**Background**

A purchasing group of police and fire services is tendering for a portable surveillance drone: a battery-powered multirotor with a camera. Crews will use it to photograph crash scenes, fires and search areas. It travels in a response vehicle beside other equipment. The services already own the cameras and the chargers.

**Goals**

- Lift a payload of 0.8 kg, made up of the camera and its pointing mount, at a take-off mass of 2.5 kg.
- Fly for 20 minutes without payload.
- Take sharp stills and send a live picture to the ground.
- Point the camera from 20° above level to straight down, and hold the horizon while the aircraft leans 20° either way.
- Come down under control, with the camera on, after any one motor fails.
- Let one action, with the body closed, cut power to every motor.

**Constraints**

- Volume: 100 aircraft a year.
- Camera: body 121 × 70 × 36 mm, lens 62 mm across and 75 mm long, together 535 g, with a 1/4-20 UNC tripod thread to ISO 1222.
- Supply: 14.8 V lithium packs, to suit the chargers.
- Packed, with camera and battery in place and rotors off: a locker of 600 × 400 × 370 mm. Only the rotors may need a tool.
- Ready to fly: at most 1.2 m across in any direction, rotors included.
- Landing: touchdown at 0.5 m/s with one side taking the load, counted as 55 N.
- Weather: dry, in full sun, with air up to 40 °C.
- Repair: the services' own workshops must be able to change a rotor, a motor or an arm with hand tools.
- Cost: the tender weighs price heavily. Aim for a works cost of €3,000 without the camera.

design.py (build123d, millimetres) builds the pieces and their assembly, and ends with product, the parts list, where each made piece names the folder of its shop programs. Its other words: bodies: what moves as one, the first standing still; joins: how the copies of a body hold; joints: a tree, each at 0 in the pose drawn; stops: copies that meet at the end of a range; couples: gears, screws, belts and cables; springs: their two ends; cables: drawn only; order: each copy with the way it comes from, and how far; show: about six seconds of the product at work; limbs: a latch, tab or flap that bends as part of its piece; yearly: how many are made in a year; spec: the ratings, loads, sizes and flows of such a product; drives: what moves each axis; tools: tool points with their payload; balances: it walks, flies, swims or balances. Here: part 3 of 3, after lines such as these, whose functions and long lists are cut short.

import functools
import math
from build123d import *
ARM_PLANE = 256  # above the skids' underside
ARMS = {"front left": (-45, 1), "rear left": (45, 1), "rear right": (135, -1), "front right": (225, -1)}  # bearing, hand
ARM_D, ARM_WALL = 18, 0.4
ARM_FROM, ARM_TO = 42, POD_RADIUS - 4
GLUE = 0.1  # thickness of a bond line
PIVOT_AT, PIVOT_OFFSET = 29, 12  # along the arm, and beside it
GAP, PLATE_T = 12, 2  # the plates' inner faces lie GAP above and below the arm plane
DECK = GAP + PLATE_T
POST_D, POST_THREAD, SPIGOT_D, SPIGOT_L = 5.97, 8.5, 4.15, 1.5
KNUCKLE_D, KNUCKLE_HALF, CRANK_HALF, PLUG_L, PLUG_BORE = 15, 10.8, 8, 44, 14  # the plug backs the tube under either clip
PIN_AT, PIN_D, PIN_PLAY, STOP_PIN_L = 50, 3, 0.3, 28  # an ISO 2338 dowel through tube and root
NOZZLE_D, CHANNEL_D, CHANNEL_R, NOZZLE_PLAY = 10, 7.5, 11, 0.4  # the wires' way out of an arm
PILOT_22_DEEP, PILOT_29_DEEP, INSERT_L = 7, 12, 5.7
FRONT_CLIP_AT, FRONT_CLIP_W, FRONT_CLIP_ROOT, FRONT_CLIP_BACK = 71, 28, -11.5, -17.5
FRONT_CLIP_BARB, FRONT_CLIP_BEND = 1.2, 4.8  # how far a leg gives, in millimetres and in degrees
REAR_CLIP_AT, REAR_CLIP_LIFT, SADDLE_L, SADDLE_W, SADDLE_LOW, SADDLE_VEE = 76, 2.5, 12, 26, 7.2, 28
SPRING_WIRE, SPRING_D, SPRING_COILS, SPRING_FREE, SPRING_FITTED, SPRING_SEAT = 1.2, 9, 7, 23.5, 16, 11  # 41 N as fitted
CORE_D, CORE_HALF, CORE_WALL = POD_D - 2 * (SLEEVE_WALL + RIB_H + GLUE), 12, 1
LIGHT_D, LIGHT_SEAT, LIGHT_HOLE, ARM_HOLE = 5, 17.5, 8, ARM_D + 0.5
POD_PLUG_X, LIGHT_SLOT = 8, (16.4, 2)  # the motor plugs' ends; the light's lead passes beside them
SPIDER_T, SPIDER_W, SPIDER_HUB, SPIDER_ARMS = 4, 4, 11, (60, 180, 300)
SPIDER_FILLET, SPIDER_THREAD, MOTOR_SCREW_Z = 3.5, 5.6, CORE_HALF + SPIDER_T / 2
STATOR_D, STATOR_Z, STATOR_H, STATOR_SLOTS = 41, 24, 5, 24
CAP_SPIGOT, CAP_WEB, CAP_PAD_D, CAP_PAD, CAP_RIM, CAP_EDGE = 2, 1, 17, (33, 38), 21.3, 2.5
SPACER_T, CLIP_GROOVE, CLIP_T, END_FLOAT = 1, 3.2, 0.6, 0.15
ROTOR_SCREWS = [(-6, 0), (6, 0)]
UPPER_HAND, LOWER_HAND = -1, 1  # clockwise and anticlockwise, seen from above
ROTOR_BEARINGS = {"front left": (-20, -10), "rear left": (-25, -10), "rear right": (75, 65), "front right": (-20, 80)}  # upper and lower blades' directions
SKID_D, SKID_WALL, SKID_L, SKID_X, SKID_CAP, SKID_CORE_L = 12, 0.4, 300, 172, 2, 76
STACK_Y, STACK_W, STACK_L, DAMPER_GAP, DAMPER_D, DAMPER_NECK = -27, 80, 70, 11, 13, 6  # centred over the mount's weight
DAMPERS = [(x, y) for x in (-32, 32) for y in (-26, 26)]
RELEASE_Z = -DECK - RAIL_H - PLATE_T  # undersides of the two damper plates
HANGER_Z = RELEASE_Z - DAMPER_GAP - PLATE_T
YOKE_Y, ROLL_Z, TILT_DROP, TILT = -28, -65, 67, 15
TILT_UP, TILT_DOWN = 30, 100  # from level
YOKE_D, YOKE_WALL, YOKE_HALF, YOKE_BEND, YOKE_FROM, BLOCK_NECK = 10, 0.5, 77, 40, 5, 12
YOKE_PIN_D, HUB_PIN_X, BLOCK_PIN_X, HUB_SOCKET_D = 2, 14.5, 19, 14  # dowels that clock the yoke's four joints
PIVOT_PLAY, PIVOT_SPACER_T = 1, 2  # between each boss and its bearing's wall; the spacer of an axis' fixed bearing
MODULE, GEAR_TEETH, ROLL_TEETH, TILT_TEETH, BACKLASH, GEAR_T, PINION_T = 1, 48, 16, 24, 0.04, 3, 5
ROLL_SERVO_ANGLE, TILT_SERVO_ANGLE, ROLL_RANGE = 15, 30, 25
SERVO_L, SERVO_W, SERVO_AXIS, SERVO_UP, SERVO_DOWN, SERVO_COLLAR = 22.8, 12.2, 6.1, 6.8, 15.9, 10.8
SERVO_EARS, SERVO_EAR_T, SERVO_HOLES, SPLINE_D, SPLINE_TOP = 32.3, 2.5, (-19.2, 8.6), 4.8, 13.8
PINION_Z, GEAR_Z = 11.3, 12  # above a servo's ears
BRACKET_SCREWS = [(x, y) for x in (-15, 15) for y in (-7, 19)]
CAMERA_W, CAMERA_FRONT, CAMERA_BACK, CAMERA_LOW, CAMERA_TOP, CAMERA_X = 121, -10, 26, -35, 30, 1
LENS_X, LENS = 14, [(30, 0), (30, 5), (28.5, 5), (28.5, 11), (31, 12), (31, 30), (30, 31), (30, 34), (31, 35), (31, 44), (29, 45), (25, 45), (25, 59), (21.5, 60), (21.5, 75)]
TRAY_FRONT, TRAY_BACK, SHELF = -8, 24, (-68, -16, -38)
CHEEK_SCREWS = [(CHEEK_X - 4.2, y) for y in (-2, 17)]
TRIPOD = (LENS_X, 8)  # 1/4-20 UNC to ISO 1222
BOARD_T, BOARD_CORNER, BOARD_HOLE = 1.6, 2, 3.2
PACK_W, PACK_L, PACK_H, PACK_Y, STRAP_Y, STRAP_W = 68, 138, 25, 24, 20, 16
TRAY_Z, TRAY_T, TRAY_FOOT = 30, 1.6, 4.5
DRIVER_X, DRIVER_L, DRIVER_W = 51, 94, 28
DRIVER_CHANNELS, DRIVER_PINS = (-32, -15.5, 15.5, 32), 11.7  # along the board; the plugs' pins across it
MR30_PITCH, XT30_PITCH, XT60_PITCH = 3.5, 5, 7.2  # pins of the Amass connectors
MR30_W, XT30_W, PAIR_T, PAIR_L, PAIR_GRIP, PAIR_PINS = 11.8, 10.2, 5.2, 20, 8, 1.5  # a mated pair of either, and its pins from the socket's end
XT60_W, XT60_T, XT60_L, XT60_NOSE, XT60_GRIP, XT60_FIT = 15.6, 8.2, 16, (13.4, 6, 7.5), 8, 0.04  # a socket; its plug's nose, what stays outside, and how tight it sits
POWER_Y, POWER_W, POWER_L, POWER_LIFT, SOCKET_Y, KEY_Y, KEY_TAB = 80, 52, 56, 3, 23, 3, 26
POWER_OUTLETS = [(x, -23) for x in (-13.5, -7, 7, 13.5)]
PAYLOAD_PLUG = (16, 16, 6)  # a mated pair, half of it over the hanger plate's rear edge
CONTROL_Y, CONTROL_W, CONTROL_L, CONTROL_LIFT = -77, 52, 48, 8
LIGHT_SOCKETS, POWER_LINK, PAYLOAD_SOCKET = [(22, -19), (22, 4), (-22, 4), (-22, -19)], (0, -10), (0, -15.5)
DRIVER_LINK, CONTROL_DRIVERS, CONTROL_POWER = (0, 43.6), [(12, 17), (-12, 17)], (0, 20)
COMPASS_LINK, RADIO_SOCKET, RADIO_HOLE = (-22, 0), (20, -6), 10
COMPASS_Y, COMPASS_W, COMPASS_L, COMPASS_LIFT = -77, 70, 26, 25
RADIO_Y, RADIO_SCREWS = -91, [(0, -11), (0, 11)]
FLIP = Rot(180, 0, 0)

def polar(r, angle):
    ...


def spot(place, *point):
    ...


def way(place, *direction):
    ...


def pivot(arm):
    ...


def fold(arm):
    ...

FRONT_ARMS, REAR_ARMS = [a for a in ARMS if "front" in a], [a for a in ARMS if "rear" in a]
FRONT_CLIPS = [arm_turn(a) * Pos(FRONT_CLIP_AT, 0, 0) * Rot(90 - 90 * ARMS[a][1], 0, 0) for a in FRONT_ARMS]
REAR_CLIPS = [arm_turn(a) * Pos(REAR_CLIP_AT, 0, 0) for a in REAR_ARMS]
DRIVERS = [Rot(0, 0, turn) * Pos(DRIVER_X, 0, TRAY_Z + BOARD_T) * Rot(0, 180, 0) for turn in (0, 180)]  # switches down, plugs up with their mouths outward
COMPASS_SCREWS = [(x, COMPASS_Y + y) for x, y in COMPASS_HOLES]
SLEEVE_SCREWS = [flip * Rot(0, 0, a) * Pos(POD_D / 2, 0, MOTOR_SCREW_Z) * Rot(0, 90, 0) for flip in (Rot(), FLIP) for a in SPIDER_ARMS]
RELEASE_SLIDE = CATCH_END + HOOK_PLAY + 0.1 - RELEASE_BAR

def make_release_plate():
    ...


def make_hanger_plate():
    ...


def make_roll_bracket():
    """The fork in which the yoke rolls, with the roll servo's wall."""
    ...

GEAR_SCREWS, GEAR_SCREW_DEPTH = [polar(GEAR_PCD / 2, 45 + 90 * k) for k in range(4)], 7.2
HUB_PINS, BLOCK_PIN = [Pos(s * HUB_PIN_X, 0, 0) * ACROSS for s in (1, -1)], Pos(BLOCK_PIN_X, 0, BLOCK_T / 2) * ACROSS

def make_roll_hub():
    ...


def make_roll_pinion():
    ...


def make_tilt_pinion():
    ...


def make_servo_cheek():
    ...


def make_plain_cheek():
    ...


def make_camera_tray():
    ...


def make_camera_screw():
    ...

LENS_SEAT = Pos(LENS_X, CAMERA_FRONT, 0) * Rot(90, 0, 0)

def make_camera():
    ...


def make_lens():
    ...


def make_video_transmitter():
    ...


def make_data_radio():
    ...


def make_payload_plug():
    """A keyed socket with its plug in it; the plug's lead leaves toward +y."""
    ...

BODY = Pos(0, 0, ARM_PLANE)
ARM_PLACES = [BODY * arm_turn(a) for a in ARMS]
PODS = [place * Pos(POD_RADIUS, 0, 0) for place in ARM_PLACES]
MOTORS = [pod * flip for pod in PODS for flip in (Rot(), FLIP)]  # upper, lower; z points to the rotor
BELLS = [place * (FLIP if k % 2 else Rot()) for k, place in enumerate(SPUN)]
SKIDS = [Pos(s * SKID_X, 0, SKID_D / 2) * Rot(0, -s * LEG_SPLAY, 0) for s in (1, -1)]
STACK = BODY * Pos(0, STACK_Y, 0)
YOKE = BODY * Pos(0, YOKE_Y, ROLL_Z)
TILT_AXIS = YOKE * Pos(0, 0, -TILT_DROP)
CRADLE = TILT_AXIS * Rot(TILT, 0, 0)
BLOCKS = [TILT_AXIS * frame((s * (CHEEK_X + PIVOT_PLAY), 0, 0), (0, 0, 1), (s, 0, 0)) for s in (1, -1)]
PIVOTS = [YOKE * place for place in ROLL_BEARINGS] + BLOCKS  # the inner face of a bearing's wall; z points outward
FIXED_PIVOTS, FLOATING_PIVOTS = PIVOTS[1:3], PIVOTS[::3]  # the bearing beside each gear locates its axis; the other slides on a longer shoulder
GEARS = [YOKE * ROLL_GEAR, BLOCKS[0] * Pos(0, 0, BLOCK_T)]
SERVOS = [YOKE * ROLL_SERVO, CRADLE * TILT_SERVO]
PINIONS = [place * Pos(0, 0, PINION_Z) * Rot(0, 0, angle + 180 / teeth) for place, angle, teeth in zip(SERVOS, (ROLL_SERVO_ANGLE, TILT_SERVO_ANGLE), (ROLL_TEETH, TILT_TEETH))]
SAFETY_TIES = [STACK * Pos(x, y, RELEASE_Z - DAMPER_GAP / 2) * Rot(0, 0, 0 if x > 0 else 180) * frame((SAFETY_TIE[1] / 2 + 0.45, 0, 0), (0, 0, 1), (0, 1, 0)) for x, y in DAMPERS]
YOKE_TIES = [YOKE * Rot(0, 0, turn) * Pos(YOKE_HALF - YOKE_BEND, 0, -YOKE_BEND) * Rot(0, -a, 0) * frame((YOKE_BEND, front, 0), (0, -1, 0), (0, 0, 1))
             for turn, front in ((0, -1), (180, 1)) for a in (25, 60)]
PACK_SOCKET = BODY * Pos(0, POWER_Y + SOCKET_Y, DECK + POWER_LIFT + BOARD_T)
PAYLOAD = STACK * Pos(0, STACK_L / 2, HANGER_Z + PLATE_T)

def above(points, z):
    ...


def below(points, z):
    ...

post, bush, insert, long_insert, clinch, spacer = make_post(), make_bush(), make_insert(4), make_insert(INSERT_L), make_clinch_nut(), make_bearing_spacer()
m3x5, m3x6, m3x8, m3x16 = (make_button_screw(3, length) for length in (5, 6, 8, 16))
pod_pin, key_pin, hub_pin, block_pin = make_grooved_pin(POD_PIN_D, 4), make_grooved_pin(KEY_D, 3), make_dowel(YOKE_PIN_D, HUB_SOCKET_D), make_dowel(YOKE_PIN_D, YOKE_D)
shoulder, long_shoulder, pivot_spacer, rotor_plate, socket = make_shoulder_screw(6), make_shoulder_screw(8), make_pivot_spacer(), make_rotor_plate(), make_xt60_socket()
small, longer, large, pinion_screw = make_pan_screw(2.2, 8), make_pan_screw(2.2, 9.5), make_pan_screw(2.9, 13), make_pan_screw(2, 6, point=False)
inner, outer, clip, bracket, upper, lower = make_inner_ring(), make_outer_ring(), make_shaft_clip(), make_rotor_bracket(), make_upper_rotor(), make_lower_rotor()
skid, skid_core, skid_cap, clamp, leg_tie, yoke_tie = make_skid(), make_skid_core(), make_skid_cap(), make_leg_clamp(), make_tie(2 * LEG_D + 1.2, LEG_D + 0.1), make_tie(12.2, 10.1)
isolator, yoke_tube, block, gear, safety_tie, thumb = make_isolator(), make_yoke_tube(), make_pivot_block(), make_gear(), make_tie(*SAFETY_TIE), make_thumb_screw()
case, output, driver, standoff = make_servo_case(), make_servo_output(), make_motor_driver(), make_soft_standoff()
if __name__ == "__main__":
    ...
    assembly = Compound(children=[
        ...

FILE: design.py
        *[place * m3x6 for place in below(COMPASS_SCREWS, GAP) + above(COMPASS_SCREWS, DECK + COMPASS_LIFT + BOARD_T)],  # Compass screw
        BODY * Pos(0, RADIO_Y, GAP) * make_data_radio(),  # Data radio
        *[place * m3x6 for place in above([(x, RADIO_Y + y) for x, y in RADIO_SCREWS], DECK)],  # Radio screw
        STACK * Pos(0, 0, RELEASE_Z) * make_release_plate(),  # Release plate
        STACK * Pos(0, 0, HANGER_Z) * make_hanger_plate(),  # Hanger plate
        *[STACK * Pos(x, y, RELEASE_Z - DAMPER_GAP / 2) * isolator for x, y in DAMPERS],  # Isolator
        *[place * safety_tie for place in SAFETY_TIES],  # Safety tie
        PAYLOAD * make_payload_plug(),  # Payload plug
        YOKE * make_roll_bracket(),  # Roll bracket
        *[YOKE * Pos(x, y, HANGER_Z + PLATE_T - ROLL_Z) * longer for x, y in BRACKET_SCREWS],  # Bracket screw
        YOKE * make_roll_hub(),  # Roll hub
        *[YOKE * Rot(0, 0, turn) * yoke_tube for turn in (0, 180)],  # Yoke tube
        *[place * yoke_tie for place in YOKE_TIES],  # Yoke tie
        *[place * block for place in BLOCKS],  # Pivot block
        *[YOKE * place * Pos(0, 0, -HUB_SOCKET_D / 2) * hub_pin for place in HUB_PINS],  # Hub pin
        *[place * BLOCK_PIN * Pos(0, 0, -YOKE_D / 2) * block_pin for place in BLOCKS],  # Block pin
        *[place * Pos(0, 0, SPACER_T) * outer for place in PIVOTS],  # Mount bearing outer
        *[place * Pos(0, 0, SPACER_T) * inner for place in PIVOTS],  # Mount bearing inner
        *[place * Pos(0, 0, -PIVOT_PLAY) * pivot_spacer for place in FIXED_PIVOTS],  # Pivot spacer
        *[place * Pos(0, 0, -PIVOT_PLAY) * shoulder for place in FIXED_PIVOTS],  # Pivot screw
        *[place * Pos(0, 0, -PIVOT_PLAY) * long_shoulder for place in FLOATING_PIVOTS],  # Long pivot screw
        *[place * Pos(0, 0, -PIVOT_PLAY) * long_insert for place in PIVOTS],  # Pivot insert
        GEARS[0] * gear,  # Roll gear
        GEARS[1] * gear,  # Tilt gear
        *[place * Pos(x, y, GEAR_T) * longer for place in GEARS for x, y in GEAR_SCREWS],  # Gear screw
        *[place * case for place in SERVOS],  # Servo case

        *[place * Pos(0, 0, -PINION_Z) * output for place in PINIONS],  # Servo output
        *[place * Pos(x, 0, SERVO_EAR_T) * small for place in SERVOS for x in SERVO_HOLES],  # Servo screw
        PINIONS[0] * make_roll_pinion(),  # Roll pinion
        PINIONS[1] * make_tilt_pinion(),  # Tilt pinion
        *[place * Pos(0, 0, PINION_Z + PINION_T) * pinion_screw for place in SERVOS],  # Pinion screw
        CRADLE * make_servo_cheek(),  # Servo cheek
        CRADLE * make_plain_cheek(),  # Plain cheek
        CRADLE * Pos(0, 0, CAMERA_LOW - PLATE_T) * make_camera_tray(),  # Camera tray
        *[CRADLE * Pos(s * x, y, CAMERA_LOW - PLATE_T) * FLIP * large for s in (1, -1) for x, y in CHEEK_SCREWS],  # Cheek screw
        CRADLE * make_camera(),  # Camera
        CRADLE * LENS_SEAT * make_lens(),  # Lens
        CRADLE * Pos(*TRIPOD, CAMERA_LOW - PLATE_T) * FLIP * make_camera_screw(),  # Camera screw
        CRADLE * Pos((SHELF[0] + SHELF[1]) / 2 - 1, SHELF[2] + 12, CAMERA_LOW) * make_video_transmitter(),  # Video transmitter
    ])


# ================================================================ the product
def named(piece, *numbers):
    return [f"{piece}-{n}" for n in numbers]


def all_of(piece, count):
    return named(piece, *range(1, count + 1))


def made(name, material, finish, **more):
    return name, {"folder": name.lower().replace(" ", "_"), "material": material, "finish": finish, **more}


def bought(name, what, finish=None, material=None, grams=None, **more):
    return name, {k: v for k, v in {"bought": what, "finish": finish, "material": material, "grams": grams, **more}.items() if v is not None}


def thread(male, d, pitch, start, end):
    return {"male": male, "d": d, "pitch": pitch, "from": list(start), "to": list(end)}


def put(copies, direction=None, travel=40, **more):
    return {"put": [copies] if isinstance(copies, str) else copies, **({"from": [round(v, 4) for v in direction], "travel": travel} if direction else {}), **more}


def group(name, *steps):
    return {"group": name, "steps": list(steps)}


def cable(d, finish, *points):
    """Points are (body, place, point, direction), the last two in that place's coordinates."""
    return {"d": d, "finish": finish, "through": [[body, list(spot(place, *point)), list(way(place, *Vector(direction).normalized()))] for body, place, point, direction in points]}


X, Y, Z, X_, Y_, Z_ = (1, 0, 0), (0, 1, 0), (0, 0, 1), (-1, 0, 0), (0, -1, 0), (0, 0, -1)
NYLON, LAMINATE, ALLOY, BLACK, ANODISED = "PA12", "phenolic laminate", "aluminium 6061-T6", "black plastic", "black anodised"
SERVO = "digital servo 23 x 12 mm, steel gears, 270 deg, 0.45 N m at 6 V"
MOTOR = "frameless brushless outrunner motor 41 x 5, 24 slots, 22 poles, 370 KV, 14.8 V 5 A continuous, 7.5 A peak"
CAMERA = "mirrorless camera with 14-42 mm zoom lens"
PIECES = dict([
    *[made(name, LAMINATE, BLACK) for name in ("Upper plate", "Bottom plate", "Release plate", "Hanger plate", "Camera tray")],
    *[made(name, NYLON, BLACK) for name in ("Canopy lug", "Front clip", "Rear clip", "Clip guide", "Left root", "Right root", "Pod core", "Pod sleeve", "Skid core", "Leg clamp",
                                            "Battery tray", "Roll bracket", "Roll hub", "Pivot block", "Servo cheek", "Plain cheek")],
    *[made(name, ALLOY, ANODISED) for name in ("Yoke tube", "Rotor bracket")],
    *[made(name, "alloy steel 42CrMo4", "black paint") for name in ("Front hoop", "Rear hoop")],
    *[made(name, "PP-GF30", BLACK) for name in ("Upper rotor", "Lower rotor")],
    *[made(name, "FR4", "green plastic") for name in ("Motor driver", "Power board", "Flight controller", "Compass board")],
    made("Canopy", "ASA", "gloss black plastic"),
    made("Chin", NYLON, "gloss black paint"),
    *[made(name, "aluminium 7075-T6", ANODISED) for name in ("Arm tube", "Skid")],
    *[made(name, "aluminium 5052-H32", ANODISED) for name in ("Rotor plate", "Clip brace")],
    made("Post", "aluminium 7075-T6", "aluminium", threads=[thread(False, 3, 0.5, (0, 0, s * (GAP + SPIGOT_L)), (0, 0, s * (GAP + SPIGOT_L - POST_THREAD))) for s in (1, -1)]),
    made("Motor base", ALLOY, ANODISED, threads=[thread(False, 2, 0.4, (*polar(CORE_D / 2, a), MOTOR_SCREW_Z), (*polar(CORE_D / 2 - SPIDER_THREAD, a), MOTOR_SCREW_Z)) for a in SPIDER_ARMS]),
    made("Bell cap", ALLOY, ANODISED, threads=[thread(False, 2.5, 0.45, (x, y, CAP_PAD[1]), (x, y, CAP_PAD[0])) for x, y in ROTOR_SCREWS]),
    made("Flux ring", "mild steel S235", "black paint"),
    made("Motor shaft", "stainless steel 420", "stainless steel"),
    *[made(name, "brass C360", "brass") for name in ("Bearing spacer", "Pivot spacer")],
    made("Clip spring", "stainless steel 304", "stainless steel"),
    made("Roll gear", ALLOY, ANODISED, folder="gear"),
    made("Tilt gear", ALLOY, "#b5683a anodised", folder="gear"),
    *[made(name, ALLOY, "#1c2535 anodised") for name in ("Roll pinion", "Tilt pinion")],
    # Machine screws without a locking patch go in with medium threadlocker; tapping screws lock themselves in the nylon.
    *[bought(name, "ISO7380 M3x8", "blackened steel") for name in ("Post screw", "Clamp screw", "Power board screw", "Tray screw")],
    bought("Brace screw", "ISO7380 M3x16", "blackened steel"),
    bought("Radio screw", "ISO7380 M3x6", "blackened steel"),
    bought("Compass screw", "ISO7380 M3x6", "stainless steel"),  # non-magnetic
    *[bought(name, "TAPPING 2.2x8") for name in ("Lug screw", "Chin screw", "Guide screw", "Driver screw", "Servo screw")],
    *[bought(name, "TAPPING 2.2x9.5") for name in ("Bracket screw", "Gear screw")],
    *[bought(name, "TAPPING 2.9x13") for name in ("Clip screw", "Cheek screw")],
    bought("Clamp insert", "INSERT M3x4"),
    bought("Pivot insert", f"INSERT M3x{INSERT_L}"),
    *[bought(name, "CLINCH M3") for name in ("Clamp nut", "Board nut")],
    *[bought(f"{where} bearing {part}", "BEARING 684") for where in ("Motor", "Mount") for part in ("inner", "outer")],
    *[bought(f"{colour} light", "LED 5", f"{colour.lower()} plastic") for colour in ("Red", "Green", "White")],
    bought("Controller screw", "ISO7380 M3x5"),
    *[bought(name, f"ISO2338 {d}x{length}") for name, d, length in (
        ("Root pin", PIN_D, ARM_D), ("Stop pin", PIN_D, STOP_PIN_L), ("Hub pin", YOKE_PIN_D, HUB_SOCKET_D), ("Block pin", YOKE_PIN_D, YOKE_D))],
    bought("Pod pin", "round-head grooved pin ISO 8746 2 x 4", "stainless steel", "stainless steel 303", 0.14),
    bought("Key pin", "round-head grooved pin ISO 8746 1.6 x 3", "stainless steel", "stainless steel 303", 0.07),
    bought("Motor screw", "ISO10642 M2x6", "blackened steel"),
    bought("Rotor screw", "ISO7380 M2.5x20"),
    bought("Pinion screw", "ISO7045 M2x6"),
    bought("Shaft clip", "DIN6799 3.2"),
    bought("Pivot bush", "flanged plain bush 6 x 8 x 6, flange 12, plastic", "dark grey plastic", "filled pa6 with solid lubricant", 0.28),
    *[bought(name, f"shoulder screw 4 x {length}, M3, 12.9", "blackened steel", "alloy steel 12.9", grams, threads=[thread(True, 3, 0.5, (0, 0, -1.5), (0, 0, -7))])
      for name, length, grams in (("Pivot screw", 6, 1.7), ("Long pivot screw", 8, 1.9))],
    bought("Thumb screw", "knurled thumb screw M3 x 6, low, head 12 x 2.5, with locking patch", "stainless steel", "stainless steel 303", 2.4, threads=[thread(True, 3, 0.5, (0, 0, 0), (0, 0, -6))]),
    bought("Camera screw", "camera screw 1/4-20 UNC x 6.5, slotted, with locking patch", "stainless steel", "stainless steel 303", 4, threads=[thread(True, 6.35, 1.27, (0, 0, 0), (0, 0, -6.5))]),
    bought("Board spacer", "aluminium round spacer M3 x 3, plain, outside 6", "plain aluminium", "aluminium", 0.16),
    bought("Compass post", "aluminium round spacer M3 x 25, threaded, outside 6", "plain aluminium", "aluminium", 1.51, threads=[thread(False, 3, 0.5, (0, 0, 0), (0, 0, COMPASS_LIFT))]),
    bought("Soft standoff", "anti-vibration standoff M3 x 8, stud and tapped hole", "black plastic", "brass", 0.8,  # rubber between brass ends
           threads=[thread(True, 3, 0.5, (0, 0, 0), (0, 0, -4)), thread(False, 3, 0.5, (0, 0, CONTROL_LIFT), (0, 0, CONTROL_LIFT - 5))]),
    bought("Stator", MOTOR, "copper", "copper on silicon steel", 33),
    bought("Magnet ring", MOTOR, "nickel", "neodymium", 7.2),
    bought("Skid cap", f"rubber end plug for tube {SKID_D} x {SKID_WALL}", "black rubber", "rubber", 0.6),
    *[bought(name, "cable tie 2.5 x 100, nylon, 80 N", BLACK, "pa6", 0.1, flexible=True) for name in ("Leg tie", "Yoke tie")],
    bought("Safety tie", "nylon tie 2.5 wide, 80 N, closed as a slack loop", BLACK, "pa6", 0.2),  # catches the mount if an isolator pulls out
    bought("Isolator", "silicone damping ball 13 x 11 for 6 mm holes", "black rubber", "silicone", 1),
    bought("Servo case", SERVO, BLACK, "aluminium", 19),
    bought("Servo output", SERVO, "steel", "steel", 0.7, threads=[thread(False, 2, 0.4, (0, 0, SPLINE_TOP), (0, 0, SPLINE_TOP - 4.5))]),
    bought("Camera", CAMERA, "black paint", "aluminium", 385, threads=[thread(False, 6.35, 1.27, (*TRIPOD, CAMERA_LOW), (*TRIPOD, CAMERA_LOW + 5.5))]),
    bought("Lens", CAMERA, "#2b2d33 paint", "aluminium", 150),
    bought("Video transmitter", "video transmitter module 5.8 GHz, 6 V 0.3 A, with built-in antenna", "#26344f anodised", "aluminium", 18),
    bought("Battery", "hard-case lithium polymer battery pack 4S 14.8 V 5400 mAh 20C, with protection board, thermistor and 12 AWG leads", "dark grey plastic", "lithium polymer", 475),
    bought("Battery strap", "hook-and-loop strap 16 x 250", "black fabric", "fabric", 3),
    *[bought(name, "XT60 two-pole keyed board socket, upright, 60 A", "yellow plastic", "pa6", 3.5) for name in ("Battery socket", "Key socket")],
    bought("Battery plug", "XT60 two-pole keyed cable plug, 60 A", "yellow plastic", "pa6", 3.5),
    bought("Arming key", "XT60 shorting plug with pull tab, 60 A", BLACK, "pa6", 6),
    *[bought(name, "MR30 three-pole keyed connector pair, 15 A", "yellow plastic", "pa6", 1.8) for name in ("Motor plug", "Pod plug")],
    bought("Supply plug", "XT30 two-pole keyed connector pair, 30 A", "yellow plastic", "pa6", 2),
    bought("Payload plug", "8-pole keyed connector pair with breakout leads, 3 A", BLACK, "pa6", 1.5),
    bought("Patch antenna", "ceramic patch antenna 18 x 18 x 4, 1575 MHz", "#d8c8a8 plastic", "ceramic", 6),
    bought("Data radio", "two-way radio module 2.4 GHz 250 kbit/s, 3.3 V 0.2 A", "steel", "steel", 8, threads=[thread(False, 3, 0.5, (x, y, 0), (x, y, -5)) for x, y in RADIO_SCREWS]),
])

ROTORS = [f"{arm} {level} rotor" for arm in ARMS for level in ("upper", "lower")]
ROOTS = named("Left root", 1, 2) + named("Right root", 1, 2)
PINS = ["Root pin-1", "Stop pin-1", "Stop pin-2", "Root pin-2"]
LIGHTS = ["Red light-1", "White light-1", "White light-2", "Green light-1"]
BLADES = [f"{level} rotor-{k}" for k in range(1, 5) for level in ("Upper", "Lower")]
BODIES = {"frame": ["Upper plate-1"]}
JOINS = [
    *[["Canopy-1", lug, "snap"] for lug in all_of("Canopy lug", 4)],
    *[[nut, "Upper plate-1", "press"] for nut in all_of("Board nut", 12)],  # laminate takes the broaching kind of these nuts, with a knurled shank
    *[[nut, "Bottom plate-1", "press"] for nut in all_of("Clamp nut", 6)],
    *[[f"Clamp insert-{k}", f"Leg clamp-{k}", "press"] for k in (1, 2)],  # every insert is knurled and melted in
    *[[f"{which} hoop-1", f"Skid core-{k}", "glue"] for which in ("Front", "Rear") for k in (1, 2)],
    *[[f"Skid core-{k}", f"Skid-{k}", "glue"] for k in (1, 2)],
    *[[f"Leg clamp-{k}", f"{which} hoop-1", "glue"] for which in ("Front", "Rear") for k in (1, 2)],
    *[[f"Skid cap-{k}", f"Skid-{(k + 1) // 2}", "press"] for k in range(1, 5)],
    *[[f"Leg tie-{k}", "Front hoop-1", "tie"] for k in (1, 2)],
    *[[f"Yoke tie-{k}", f"Yoke tube-{(k + 1) // 2}", "tie"] for k in range(1, 5)],
    *[[isolator, plate, "snap"] for isolator in all_of("Isolator", 4) for plate in ("Release plate-1", "Hanger plate-1")],
    *[[f"Motor plug-{k}", f"Motor driver-{(k + 3) // 4}", "solder"] for k in range(1, 9)],
    *[[f"Supply plug-{k}", f"Motor driver-{k}", "solder"] for k in (1, 2)],
    ["Battery socket-1", "Power board-1", "solder"], ["Key socket-1", "Power board-1", "solder"], ["Patch antenna-1", "Compass board-1", "solder"],
    ["Battery plug-1", "Battery socket-1", "press"], ["Arming key-1", "Key socket-1", "press"],  # their split contacts grip
    ["Battery strap-1", "Battery-1", "tie"], ["Battery strap-1", "Battery tray-1", "tie"],
    ["Payload plug-1", "Hanger plate-1", "glue"], ["Video transmitter-1", "Camera tray-1", "glue"],  # foam tape
    *[[f"Yoke tube-{k}", other, "glue"] for k in (1, 2) for other in ("Roll hub-1", f"Pivot block-{k}")],
    *[[f"Hub pin-{k}", "Roll hub-1", "press"] for k in (1, 2)], *[[f"Block pin-{k}", f"Pivot block-{k}", "press"] for k in (1, 2)],
    *[[tie, plate, "linked"] for tie in all_of("Safety tie", 4) for plate in ("Release plate-1", "Hanger plate-1")],
    *[[f"Mount bearing outer-{k}", seat, "glue"] for k, seat in enumerate(["Roll bracket-1", "Roll bracket-1", "Pivot block-1", "Pivot block-2"], 1)],
    *[[f"Pivot insert-{k}", seat, "press"] for k, seat in enumerate(["Roll hub-1", "Roll hub-1", "Servo cheek-1", "Plain cheek-1"], 1)]]
JOINTS, STOPS, DRIVES, ARM_STEPS, LIMBS, SPRINGS = [], [], [], [], [], []

for k, arm in enumerate(REAR_ARMS, 1):
    place = BODY * REAR_CLIPS[k - 1]
    BODIES[f"{arm} clip"] = [f"Rear clip-{k}"]
    JOINTS.append({"name": f"{arm} clip", "type": "slide", "on": "frame", "moves": f"{arm} clip", "at": spot(place, 0, 0, DECK), "axis": Z, "range": [0, REAR_CLIP_LIFT]})
    # With no tube under it the saddle sinks 2 more, onto its flange
    STOPS += [{"joint": f"{arm} clip", "at": 0, "between": [f"Rear clip-{k}", f"Arm tube-{list(ARMS).index(arm) + 1}"]}, {"joint": f"{arm} clip", "at": REAR_CLIP_LIFT, "between": [f"Rear clip-{k}", f"Clip guide-{k}"]}]
    SPRINGS.append({"copy": f"Clip spring-{k}", "from": [f"{arm} clip", spot(place, 0, 0, SPRING_SEAT)], "to": ["frame", spot(place, 0, 0, SPRING_SEAT + SPRING_FITTED)]})

for k, arm in enumerate(FRONT_ARMS, 1):
    for s, leg in ((1, "first"), (-1, "second")):
        low, high = sorted((s * (ARM_D / 2 - FRONT_CLIP_BARB - 0.3), s * GAP))
        LIMBS.append({"name": f"{arm} clip {leg} leg", "of": f"Front clip-{k}", "box": [[-FRONT_CLIP_W, FRONT_CLIP_ROOT + 1, low], [FRONT_CLIP_W, 9, high]],
                      "at": spot(BODY * FRONT_CLIPS[k - 1], 0, FRONT_CLIP_ROOT + 1, s * (ARM_D / 2 + 0.85)), "axis": way(FRONT_CLIPS[k - 1], s, 0, 0), "range": [0, FRONT_CLIP_BEND]})


def stowed(arm, upper, lower):
    """Turns that set an arm's blades at these angles to its tube."""
    bearing, hand = ARMS[arm]
    return {f"{arm} {level} rotor": (bearing + hand * angle - now) * sense % 180 for level, angle, now, sense in zip(("upper", "lower"), (upper, lower), ROTOR_BEARINGS[arm], (UPPER_HAND, LOWER_HAND))}


for k, (arm, (bearing, hand)) in enumerate(ARMS.items(), 1):
    place, pod, body, side = ARM_PLACES[k - 1], PODS[k - 1], f"{arm} arm", arm.split()[1]
    rear, other = f"rear {side}", "rear " + ("right" if side == "left" else "left")
    root, pin, light, inward = ROOTS[k - 1], PINS[k - 1], LIGHTS[k - 1], way(place, -1, 0, 0)
    pod_pins, pod_plugs = named("Pod pin", 2 * k - 1, 2 * k), named("Pod plug", 2 * k - 1, 2 * k)
    BODIES[body] = [root, pin, light, f"Arm tube-{k}", f"Pod core-{k}", f"Pod sleeve-{k}", *pod_pins, *pod_plugs, *named("Pivot bush", 2 * k - 1, 2 * k), *named("Motor screw", *range(6 * k - 5, 6 * k + 1))]
    JOINS += [[root, f"Arm tube-{k}", "glue"], [pin, root, "press"], [f"Arm tube-{k}", f"Pod core-{k}", "glue"], [f"Pod sleeve-{k}", f"Pod core-{k}", "glue"], [light, f"Pod core-{k}", "glue"],
              *[[bush, root, "press"] for bush in named("Pivot bush", 2 * k - 1, 2 * k)],
              *[[pod_pin, f"Pod core-{k}", "press"] for pod_pin in pod_pins], *[[plug, f"Pod core-{k}", "glue"] for plug in pod_plugs]]
    after = {f"{rear} clip": REAR_CLIP_LIFT, **stowed(rear, -55, -55), **stowed(other, 25, 25)}
    if arm in FRONT_ARMS:
        after |= {f"{rear} fold": fold(rear), **stowed(arm, -55, -55), f"{arm} clip first leg": FRONT_CLIP_BEND, f"{arm} clip second leg": FRONT_CLIP_BEND}
    holder = f"Front clip-{FRONT_ARMS.index(arm) + 1}" if arm in FRONT_ARMS else f"Rear clip-{REAR_ARMS.index(arm) + 1}"
    JOINTS.append({"name": f"{arm} fold", "type": "hinge", "on": "frame", "moves": body, "at": (*pivot(arm), ARM_PLANE), "axis": Z, "range": sorted([0, fold(arm)]),
                   "after": after, "holds_by": [holder, f"Arm tube-{k}"]})
    ends = [[f"Arm tube-{k}", holder], [f"Pod sleeve-{k}", f"Arm tube-{list(ARMS).index(rear) + 1}"]] if arm in FRONT_ARMS else [[pin, "Upper plate-1"]] * 2
    STOPS += [{"joint": f"{arm} fold", "at": end, "between": pair} for end, pair in zip((0, fold(arm)), ends)]
    motors = []
    for m, out, back in ((2 * k - 1, Z, Z_), (2 * k, Z_, Z)):
        name, pair = ROTORS[m - 1], (2 * m - 1, 2 * m)
        base, stator, cap, flux, magnets, shaft, spacer, clip, bracket, key = (
            f"{piece}-{m}" for piece in ("Motor base", "Stator", "Bell cap", "Flux ring", "Magnet ring", "Motor shaft", "Bearing spacer", "Shaft clip", "Rotor bracket", "Key pin"))
        outers, inners = named("Motor bearing outer", *pair), named("Motor bearing inner", *pair)
        BODIES[body] += [base, stator, *outers]
        BODIES[name] = [cap, flux, magnets, shaft, spacer, clip, bracket, key, BLADES[m - 1], f"Rotor plate-{m}", *inners, *named("Rotor screw", *pair)]
        JOINS += [[stator, base, "glue"], [flux, cap, "glue"], [magnets, flux, "glue"], [shaft, cap, "press"], [bracket, shaft, "glue"], [key, bracket, "press"], [clip, shaft, "snap"],
                  [outers[0], base, "glue"], [outers[1], base, "press"], *[[inner, shaft, "press"] for inner in inners]]  # a push fit on the ground shaft
        JOINTS.append({"name": name, "type": "hinge", "on": body, "moves": name, "at": spot(MOTORS[m - 1], 0, 0, STATOR_Z), "axis": back})
        DRIVES.append({"joint": name, "by": [stator, magnets], "rated": 0.13, "peak": 0.19, "speed": 22000})  # 0.026 N m/A at 5 and 7.5 A; 3,670 rpm
        # No pressing force passes through the balls: a tube through the empty foot backs the first bearing's inner ring as the shaft goes in.
        # The second is then pushed on by its inner ring, with the shaft's tip on the anvil, and slips into its seat with retaining compound.
        motors += [group(f"bell {m}", put(cap), put(shaft, out, 45), put(flux, back, 20), put(magnets, back, 25), put(bracket, out, 20), put(key, out, 10)),
                   group(f"motor {m}", put(base), put([outers[1], inners[1]], out, 10), put(stator, out, 15), put(f"@bell {m}", out, 30),
                         put([outers[0], inners[0]], back, 10), put(spacer, back, 8), put(clip, way(BELLS[m - 1], -1, 0, 0), 30))]
    ARM_STEPS += [*motors, group(
        body, put(f"Pod core-{k}"), put(f"Pod sleeve-{k}", Z), put(light, inward, 60), *[put(plug, inward, 40) for plug in pod_plugs], put(f"Arm tube-{k}", inward, 30),
        put(pod_pins[0], Z, 20), put(pod_pins[1], Z_, 20),
        *([put(holder, inward, 45)] if arm in FRONT_ARMS else []), put(root, inward, 60), put(pin, Z),
        put(f"Pivot bush-{2 * k - 1}", Z, 15), put(f"Pivot bush-{2 * k}", Z_, 15), put(f"@motor {2 * k - 1}", Z, 20), put(f"@motor {2 * k}", Z_, 20),
        *[put(f"Motor screw-{6 * k - 5 + n}", way(pod * screw, *Z), 10) for n, screw in enumerate(SLEEVE_SCREWS)])]


PIVOT_SCREWS, PIVOT_SPACERS = ["Long pivot screw-1", "Pivot screw-1", "Pivot screw-2", "Long pivot screw-2"], [[], ["Pivot spacer-1"], ["Pivot spacer-2"], []]


def pivot_parts(*numbers):
    return [copy for n in numbers for copy in (f"Mount bearing inner-{n}", *PIVOT_SPACERS[n - 1], PIVOT_SCREWS[n - 1], f"Pivot insert-{n}")]


BODIES |= {
    "yoke": ["Roll hub-1", *all_of("Yoke tube", 2), *all_of("Yoke tie", 4), *all_of("Pivot block", 2), "Roll gear-1", "Tilt gear-1", *all_of("Gear screw", 8),
             *all_of("Hub pin", 2), *all_of("Block pin", 2), *named("Mount bearing outer", 3, 4), *pivot_parts(1, 2)],
    "cradle": ["Camera tray-1", "Servo cheek-1", "Plain cheek-1", *all_of("Cheek screw", 4), "Camera-1", "Lens-1", "Camera screw-1", "Video transmitter-1",
               "Servo case-2", *named("Servo screw", 3, 4), *pivot_parts(3, 4)],
    "roll pinion": ["Roll pinion-1", "Servo output-1", "Pinion screw-1"],
    "tilt pinion": ["Tilt pinion-1", "Servo output-2", "Pinion screw-2"]}
JOINTS += [
    {"name": "camera roll", "type": "hinge", "on": "frame", "moves": "yoke", "at": spot(YOKE, 0, 0, 0), "axis": Y, "range": [-ROLL_RANGE, ROLL_RANGE]},
    {"name": "camera tilt", "type": "hinge", "on": "yoke", "moves": "cradle", "at": spot(TILT_AXIS, 0, 0, 0), "axis": X, "range": [-TILT_UP - TILT, TILT_DOWN - TILT]},
    {"name": "roll pinion", "type": "hinge", "on": "frame", "moves": "roll pinion", "at": spot(SERVOS[0], 0, 0, SPLINE_TOP), "axis": Y},
    {"name": "tilt pinion", "type": "hinge", "on": "cradle", "moves": "tilt pinion", "at": spot(SERVOS[1], 0, 0, SPLINE_TOP), "axis": X}]
ROLL_RATIO, TILT_RATIO = GEAR_TEETH / ROLL_TEETH, GEAR_TEETH / TILT_TEETH
for k, axis, ratio in ((1, "roll", ROLL_RATIO), (2, "tilt", TILT_RATIO)):  # a servo gives 0.45 N m stalled, a third of that for good, and 600 degrees a second; the gears pass on 95%
    DRIVES.append({"joint": f"camera {axis}", "by": [f"Servo case-{k}", f"Servo output-{k}"], "rated": round(0.15 * 0.95 * ratio, 2), "peak": round(0.45 * 0.95 * ratio, 2), "speed": 600 / ratio})


def pivot_steps(n):
    out = way(PIVOTS[n - 1], *Z)
    return [*[put(spacer, out, 20) for spacer in PIVOT_SPACERS[n - 1]], put([f"Mount bearing outer-{n}", f"Mount bearing inner-{n}"], out, 20), put(PIVOT_SCREWS[n - 1], out, 30)]


CRADLE_UP, CRADLE_DOWN = way(CRADLE, *Z), way(CRADLE, *Z_)
MOUNT_STEPS = [
    group("hub", put("Roll hub-1"), put("Pivot insert-1", Y_, 10), put("Pivot insert-2", Y, 10), put("Roll gear-1", Y, 15), put(named("Gear screw", 1, 2, 3, 4), Y, 15)),
    group("left half", put("Pivot block-1"), put("Tilt gear-1", X, 10), put(named("Gear screw", 5, 6, 7, 8), X, 10), put("Yoke tube-1", Z, 20), put("Block pin-1", Y_, 15)),
    group("right half", put("Pivot block-2"), put("Yoke tube-2", Z, 20), put("Block pin-2", Y_, 15)),
    group("servo side", put("Servo cheek-1"), put("Pivot insert-3", X, 10), put(["Servo case-2", "Servo output-2"], way(CRADLE, *Y_), 25), put(named("Servo screw", 3, 4), X, 15)),
    group("plain side", put("Plain cheek-1"), put("Pivot insert-4", X_, 10)),
    group("cradle", put("Camera tray-1"), put("@servo side", CRADLE_UP, 20), put("@plain side", CRADLE_UP, 20), put(all_of("Cheek screw", 4), CRADLE_DOWN, 15),
          put("Video transmitter-1", CRADLE_UP, 50), put(["Camera-1", "Lens-1"], CRADLE_UP, 60), put("Camera screw-1", CRADLE_DOWN, 15)),
    group("mount", put("Roll bracket-1"), put(["Servo case-1", "Servo output-1"], Z_, 25), put(named("Servo screw", 1, 2), Y_, 50),
          put("@hub", Z_, 40), *pivot_steps(1), *pivot_steps(2), put("Roll pinion-1", Y_, 40), put("Pinion screw-1", Y_, 30),
          put("Hanger plate-1", Z, 10), put(all_of("Bracket screw", 4), Z, 15), put("Payload plug-1", Z, 10), put(all_of("Isolator", 4), Z, 15), put("Release plate-1", Z, 15),
          put("@left half", X, 60), put("@right half", X_, 60), put(all_of("Hub pin", 2), Y_, 20),
          put("@cradle", Z_, 90), *pivot_steps(3), *pivot_steps(4), put("Tilt pinion-1", X, 15), put("Pinion screw-2", X, 15),
          put(all_of("Yoke tie", 4), in_place="tied"), put(all_of("Safety tie", 4), in_place="tied"))]
ORDER = [
    put("Upper plate-1"), put(all_of("Board nut", 12), Z_, 10), put(all_of("Post", 9), Z_, 10), put(all_of("Post screw", 7), Z, 15),
    put("Clip brace-1", Z, 15), put(all_of("Brace screw", 2), Z, 20),
    put(all_of("Rear clip", 2), Z, 20), put(all_of("Clip spring", 2), Z, 25), put(all_of("Clip guide", 2), Z, 25), put(all_of("Guide screw", 4), Z_, 15),
    put(all_of("Canopy lug", 4), Z, 10), put(all_of("Lug screw", 8), Z_, 15),
    put(all_of("Board spacer", 4), Z, 10), group("power board", put("Power board-1"), put("Battery socket-1", Z, 10), put("Key socket-1", Z_, 10)),
    put("@power board", Z, 20), put(all_of("Power board screw", 4), Z, 20),
    put("Battery tray-1", Z, 30), put(all_of("Tray screw", 4), Z, 30), put(all_of("Compass post", 2), Z, 10), put(named("Compass screw", 1, 2), Z_, 15),
    put("Data radio-1", Z_, 10), put(all_of("Radio screw", 2), Z, 15), put("Chin-1", Z_, 30), put(all_of("Chin screw", 3), Z, 15),
    *ARM_STEPS, *[put(f"@{arm} arm", Z_, 60) for arm in ARMS],
    group("bottom plate", put("Bottom plate-1"), put(all_of("Clamp nut", 6), Z, 10)), put("@bottom plate", Z_, 30),
    put(named("Post screw", *range(8, 17)), Z_, 15), put(named("Clip screw", 1, 2, 3, 4), Z, 20), put(named("Clip screw", 5, 6, 7, 8), Z_, 20),
    put("Front hoop-1", Z_, 20), put("Rear hoop-1", Z_, 250), put(all_of("Leg clamp", 2), Z_, 20), put(all_of("Clamp screw", 6), Z_, 20), put(all_of("Clamp insert", 2), Z_, 10),
    *[step for k, place in enumerate(SKIDS, 1) for step in (
        group(f"skid {k}", put(f"Skid-{k}"), put(f"Skid core-{k}", Y, 150), put(f"Skid cap-{2 * k - 1}", Y_, 15), put(f"Skid cap-{2 * k}", Y, 15)), put(f"@skid {k}", way(place, *Z_), 20))],
    put(all_of("Leg tie", 2), in_place="tied"),
    *[step for k in (1, 2) for step in (
        group(f"driver {k}", put(f"Motor driver-{k}"), put([f"Supply plug-{k}", *named("Motor plug", *range(4 * k - 3, 4 * k + 1))], Z, 10)), put(f"@driver {k}", Z, 30))],
    put(all_of("Driver screw", 8), Z, 15), put(all_of("Soft standoff", 4), Z, 15), put("Flight controller-1", Z, 30), put(all_of("Controller screw", 4), Z, 25),
    group("compass board", put("Compass board-1"), put("Patch antenna-1", Z, 10)), put("@compass board", Z, 15), put(named("Compass screw", 3, 4), Z, 15),
    *MOUNT_STEPS, put("@mount", path=[[0, RELEASE_SLIDE, 0], [0, 0, -60]]), put(all_of("Thumb screw", 2), Z_, 12),
    put("Battery-1", Z, 30), put("Battery strap-1", in_place="wound"), put("Battery plug-1", Z, 20), put("Canopy-1", Z, 70),
    put(BLADES[::2], Z, 30), put(BLADES[1::2], Z_, 15), put(all_of("Rotor plate", 8)[::2], Z, 10), put(all_of("Rotor plate", 8)[1::2], Z_, 10),
    put([f"Rotor screw-{n}" for n in range(1, 17) if n % 4 in (1, 2)], Z, 25), put([f"Rotor screw-{n}" for n in range(1, 17) if n % 4 in (3, 0)], Z_, 25),
    put("Arming key-1", Z_, 30)]

# Rails
#   14.8 V, 60 A peak: battery -> XT60 -> arming key -> two 30 A fuses -> two pairs of 14 AWG leads -> the two motor drivers -> a 10 A fuse for each stage.
#     The key hangs under the tail and goes in last, with the canopy shut; pulling it cuts everything.
#   5 V, 2 A: 1 A fuse -> step-down converter on the power board -> lights and flight controller.
#   6 V, 4 A: 3 A fuse -> a converter of its own, which limits its current -> payload plug -> both servos (1.5 A each, stalled) and the video transmitter.
#   3.3 V, 2 A: step-down converter on the flight controller -> its processor and sensors, the compass board and the data radio. Each motor stage makes its own 3.3 V.
# Loads and inputs
#   Each of the eight motors: a three-phase stage with gate driver, shunt and current amplifier, limited to 7.5 A, by three 22 AWG wires with a plug at the driver and one in the pod; back-EMF stands for an encoder.
#     Each driver runs one motor of every pod, two upper and two lower, so that the aircraft stays level on either.
#   Each driver: four throttle lines and an arming line from the flight controller. The remote motor cut and the watchdog drop the arming line, which shuts the gate drivers down.
#   Four lights: a resistor each and one dimming MOSFET on the power board, by a pair of wires through the arm.
#   Roll and tilt servo: pulse outputs of the flight controller, by the power board and the payload plug. The camera runs on its own cell; its video and shutter lead joins the transmitter's.
#   The payload plug's zoom line is spare with this lens.
CABLES = []
LEAD_D, LEAD_BEND, SOCKET_H, UNDER_TRAY = 3, 9, 4.2, TRAY_Z - 3
PLUG_MOUTH, PLUG_Z, LOOP_X = DRIVER_X - DRIVER_PINS - PAIR_PINS + PAIR_L, TRAY_Z + BOARD_T + PAIR_T / 2, DRIVER_X + DRIVER_W / 2 - 3.8
BIGHT_X, BIGHT_Y = 3, -40  # centre of the slack that a front arm draws on as it folds
POWER_TOP, CONTROL_TOP, PAYLOAD_Z = DECK + POWER_LIFT + BOARD_T, DECK + CONTROL_LIFT + BOARD_T, PAYLOAD_PLUG[2] / 2


def fixed(point, direction, place=BODY):
    return "frame", place, point, direction


def round_driver(side, y):
    """From under a driver round its outer edge into a plug."""
    return [fixed((side * LOOP_X, y, PLUG_Z - 2 * LEAD_BEND), (side, 0, 0)), fixed((side * (LOOP_X + LEAD_BEND), max(y, -27), PLUG_Z - LEAD_BEND), Z),
            fixed((side * LOOP_X, y, PLUG_Z), (-side, 0, 0)), fixed((side * PLUG_MOUTH, y, PLUG_Z), (-side, 0, 0))]


def bight(hand):
    """From a front arm's nozzle across the deck, by a loop between the tray's legs."""
    z = DECK + 6.5 + 1.6 * hand
    return [fixed((hand * 13, -28, DECK + 9), (-0.6 * hand, -0.8, 0)), fixed((hand * (LEAD_BEND - BIGHT_X), BIGHT_Y, z), Y_), fixed((-hand * BIGHT_X, BIGHT_Y - LEAD_BEND, z), (-hand, 0, 0)),
            fixed((-hand * (BIGHT_X + LEAD_BEND), BIGHT_Y, z), Y), fixed((-hand * (BIGHT_X + 2 * LEAD_BEND), BIGHT_Y + LEAD_BEND, z), (-hand, 0, 0))]


def through_root(k, in_groove, in_channel, high):
    """Along a root's groove and up its nozzle: so far beside the axis in each, and so high above it."""
    arm = list(ARMS)[k]
    on, beside, (x, z) = (f"{arm} arm", ARM_PLACES[k]), -ARMS[arm][1], polar(CHANNEL_R - high, 260)
    return [(*on, (ARM_FROM + PLUG_L + 4, beside * in_groove, high), X_), (*on, (PIN_AT + 1, beside * in_groove, high), X_),
            (*on, (PIVOT_AT + CHANNEL_R + x, beside * in_channel, CHANNEL_R + z), (z, 0, -x)), (*on, (PIVOT_AT + high, beside * in_channel, CHANNEL_R), Z), (*on, (PIVOT_AT + high, beside * in_channel, DECK), Z)]


for k, (arm, (bearing, hand)) in enumerate(ARMS.items()):
    pod, aft = (f"{arm} arm", PODS[k]), 1 if arm in REAR_ARMS else -1
    for u in (1, -1):
        z, x = u * (PAIR_T / 2 + GLUE), POD_PLUG_X + LEAD_BEND
        CABLES.append(cable(LEAD_D, "black rubber", (*pod, (x, 0, u * (STATOR_Z - 2)), (0, 0, -u)), (*pod, (x, 0, z + u * LEAD_BEND), (0, 0, -u)), (*pod, (POD_PLUG_X, 0, z), X_)))
        if u == -aft:
            onward = round_driver(hand, aft * DRIVER_CHANNELS[2])
        else:
            across = [fixed((0, 27, DECK + 8.5 + 1.6 * hand), (-hand, 0.3, 0))] if arm in REAR_ARMS else bight(hand)
            onward = [*across, *round_driver(-hand, aft * DRIVER_CHANNELS[3])]
        CABLES.append(cable(LEAD_D, "black rubber", (*pod, (POD_PLUG_X - PAIR_L, 0, z), X_), *through_root(k, 4.4, 1.2, u * (LEAD_D + GLUE) / 2), *onward))
    (x, y), beside = LIGHT_SOCKETS[k], LIGHT_SLOT[0] / 2 - 1.1
    onward = [fixed((hand * 18, 36, UNDER_TRAY), Y)] if arm in REAR_ARMS else [fixed((hand * 3.5, -4, DECK + 3), Y), fixed((hand * 3.5, 28, DECK + 1.5), Y)]
    CABLES.append(cable(
        1.4, "red rubber", (*pod, (LIGHT_SEAT - 5, 0, 0), (-0.3, -hand, 0)), (*pod, (POD_PLUG_X - 2, -hand * beside, 0), X_), (*pod, (POD_PLUG_X - PAIR_L - 4, -hand * beside, 0), X_),
        *through_root(k, beside, 3.1, 0), *onward, fixed((x, POWER_Y + y - 5, POWER_TOP + SOCKET_H + 5), Y), fixed((x, POWER_Y + y, POWER_TOP + SOCKET_H), Z_)))
for x, y in POWER_OUTLETS:
    s, plus = math.copysign(1, x), abs(x) > 10
    pin, z = s * XT30_PITCH / 2 * (1 if plus else -1), DECK + (9.5 if plus else 6)
    CABLES.append(cable(
        2.8, "red rubber" if plus else "black rubber", fixed((x, POWER_Y + y, POWER_TOP), Z), fixed((x, POWER_Y + y - UNDER_TRAY + POWER_TOP, UNDER_TRAY), Y_),
        fixed((x, 22, UNDER_TRAY), Y_), fixed((x + s * 16, pin, z), (s, 0, -0.2)), *round_driver(s, pin)))
PACK_LEAD_BEND = 10.5
for s, finish in ((1, "red rubber"), (-1, "black rubber")):
    x, z = XT60_PITCH / 2, XT60_L + XT60_GRIP
    CABLES.append(cable(
        3.5, finish, fixed((s * (x + 2 * PACK_LEAD_BEND), PACK_Y + PACK_L / 2 - POWER_Y - SOCKET_Y, z + PACK_LEAD_BEND), Y, PACK_SOCKET),
        fixed((s * (x + PACK_LEAD_BEND), 0, z + PACK_LEAD_BEND), (-s, 0, 0), PACK_SOCKET), fixed((s * x, 0, z), Z_, PACK_SOCKET)))
for s, place, (x, y) in zip((1, -1), DRIVERS, CONTROL_DRIVERS):
    at, along, top = spot(place, *DRIVER_LINK, -SOCKET_H)
    CABLES.append(cable(
        2, "grey rubber", fixed((at, along, top), Z), *([fixed((at - 2, along - 7, top + 6), (-0.3, -1, 0)), fixed((at - 7, -38, top + 5), Y_)] if s > 0 else [fixed((at + 6, along - 4, top + 6), (1, -0.7, 0))]),
        fixed((x + s * 8, CONTROL_Y + y, top), (-s, 0, -0.2)), fixed((x, CONTROL_Y + y, CONTROL_TOP + SOCKET_H), Z_)))

CABLES += [
    cable(2, "grey rubber", fixed((POWER_LINK[0], POWER_Y + POWER_LINK[1], POWER_TOP + SOCKET_H), Z), fixed((0, POWER_Y + POWER_LINK[1] - 6, POWER_TOP + SOCKET_H + 6), Y_),
          fixed((0, 34, UNDER_TRAY), Y_), fixed((0, -34, UNDER_TRAY), Y_), fixed((0, CONTROL_Y + CONTROL_POWER[1] + 3, CONTROL_TOP + 2), Y_)),
    *[cable(0.8, "grey rubber", fixed((COMPASS_LINK[0], CONTROL_Y + pin - 2.5, CONTROL_TOP + SOCKET_H), Z),
            fixed((COMPASS_LINK[0], COMPASS_Y + pin - 2.5, DECK + COMPASS_LIFT - SOCKET_H), Z)) for pin in range(6)],
    cable(2, "grey rubber", fixed((12, CONTROL_Y + RADIO_SOCKET[1], 7), X), fixed((RADIO_SOCKET[0], CONTROL_Y + RADIO_SOCKET[1], 15), Z),
          fixed((RADIO_SOCKET[0], CONTROL_Y + RADIO_SOCKET[1], DECK + CONTROL_LIFT - SOCKET_H), Z)),
    cable(3, "black rubber", fixed((0, POWER_Y + PAYLOAD_SOCKET[1], DECK + POWER_LIFT - 5.7), Z_), fixed((0, POWER_Y + PAYLOAD_SOCKET[1], HANGER_Z + 4), Z_),  # with a loop to unplug it by
          fixed((0, 42, -12), Y_, PAYLOAD), fixed((0, PAYLOAD_PLUG[1] / 2 + 3, PAYLOAD_Z), Y_, PAYLOAD), fixed((0, PAYLOAD_PLUG[1] / 2, PAYLOAD_Z), Y_, PAYLOAD))]
SERVO_WIRES = ((-1.2, "black rubber"), (0, "red rubber"), (1.2, "orange rubber"))  # ground, supply and pulse, side by side
for beside, finish in SERVO_WIRES:
    CABLES.append(cable(
        1.1, finish, fixed((-PAYLOAD_PLUG[0] / 2, beside - 4, PAYLOAD_Z), X_, PAYLOAD), fixed((beside - 13.5, 2, PAYLOAD_Z), Y, PAYLOAD), fixed((beside - 11, 8, -6), (0.4, 0, -1), PAYLOAD),
        fixed((SERVO_AXIS - SERVO_L, beside, 3 - SERVO_DOWN), X, SERVOS[0])))
for s, d, beside, finish in [*[(1, 1.1, *wire) for wire in SERVO_WIRES], (-1, 2, 0, "red rubber")]:
    along = lambda a: ("yoke", YOKE, (s * (YOKE_HALF - YOKE_BEND + polar(YOKE_BEND + beside, a)[0]), -YOKE_D / 2 - 1, polar(YOKE_BEND + beside, a)[1] - YOKE_BEND),
                       (s * polar(1, a)[1], 0, -polar(1, a)[0]))
    lead = [fixed((s * 4 + beside, -PAYLOAD_PLUG[1] / 2, PAYLOAD_Z), Y_, PAYLOAD), fixed((s * 16 + beside, -14, HANGER_Z + 7), (s, -0.6, 0)),
            fixed((s * 28 + beside, -25, HANGER_Z - 1), (0, -0.6, -1)), fixed((s * 24 + beside, -40, ROLL_Z + 12), (0, -0.6, -1)), along(88), along(60), along(25)]
    if s > 0:  # either lead bows forward, with slack for the camera's whole tilt
        lead += [("yoke", YOKE, (YOKE_HALF - 4 + beside, -26, -44), (-0.5, -0.6, -1)), ("cradle", SERVOS[1], (SERVO_AXIS - SERVO_L, 0, 3 - SERVO_DOWN + beside), X)]
    else:
        lead += [("yoke", YOKE, (-YOKE_HALF - 6, -24, -46), (-0.3, -0.8, -1)), ("yoke", YOKE, (-YOKE_HALF - 9, -42, -76), (0, -0.2, -1)), ("cradle", CRADLE, (SHELF[0], SHELF[2] + 12, CAMERA_LOW + 4), X)]
    CABLES.append(cable(d, finish, *lead))
CABLES.append(cable(1.6, "black rubber", ("cradle", CRADLE, (SHELF[0] + 4, SHELF[2] + 16, CAMERA_LOW + 8), Z), ("cradle", CRADLE, (-64, -14, 20), Z),
                    ("cradle", CRADLE, (-45, -4, CAMERA_TOP + 8), (1, 0.3, 0.1)), ("cradle", CRADLE, (LENS_X - 7, 9, CAMERA_TOP + 9), X), ("cradle", CRADLE, (LENS_X, 10, CAMERA_TOP + 3.5), Z_)))


def flying(turns, roll, tilt, seconds):
    return {"move": {**{name: 360 * turns for name in ROTORS}, "camera roll": roll, "camera tilt": tilt}, "seconds": seconds, "steady": True}


product = {
    "name": "Eight-rotor camera aircraft",
    "yearly": 100,
    "pieces": PIECES,
    "bodies": BODIES,
    "joins": JOINS,
    "joints": JOINTS,
    "stops": STOPS,
    "limbs": LIMBS,
    "springs": SPRINGS,
    "couples": [{"follows": "roll pinion", "drive": "camera roll", "ratio": -ROLL_RATIO, "between": ["Roll pinion-1", "Roll gear-1"]},
                {"follows": "tilt pinion", "drive": "camera tilt", "ratio": TILT_RATIO, "between": ["Tilt pinion-1", "Tilt gear-1"]}],
    "drives": DRIVES,
    "tools": [{"on": "Camera tray-1", "at": spot(TILT_AXIS, 0, 0, 0), "payload_kg": 0.8}],
    "balances": True,
    "cables": CABLES,
    "order": ORDER,
    "show": [{"light": True, "seconds": 0.3}, flying(2, 0, -TILT_UP - TILT, 1), flying(6, 0, 90 - TILT, 1.6), flying(9, ROLL_RANGE, 20, 1.2), flying(12, -ROLL_RANGE, 0, 1.2), flying(14, 0, 0, 0.8)],
    "spec": {"grams": 1700 + 800,  # the aircraft with its battery, and its rated payload: mount and camera
             "size": [None, None, 327], "volts": 14.8, "mates": [["Camera screw-1", "1/4-20"]],
             "run_hours": 0.33,  # without payload; about 11 minutes with it
             "loads": [*[{"on": f"Pod core-{k}", "newtons": 14, "way": Z, "at": spot(PODS[k - 1], 0, 0, 0)} for k in (1, 2)],  # full thrust of a pair at 3,670 rpm
                       {"on": "Skid-1", "newtons": 55, "way": Z, "at": spot(SKIDS[0], 0, 0, -SKID_D / 2)}]},  # touching down at 0.5 m/s, which is about 4 g on two skids
}
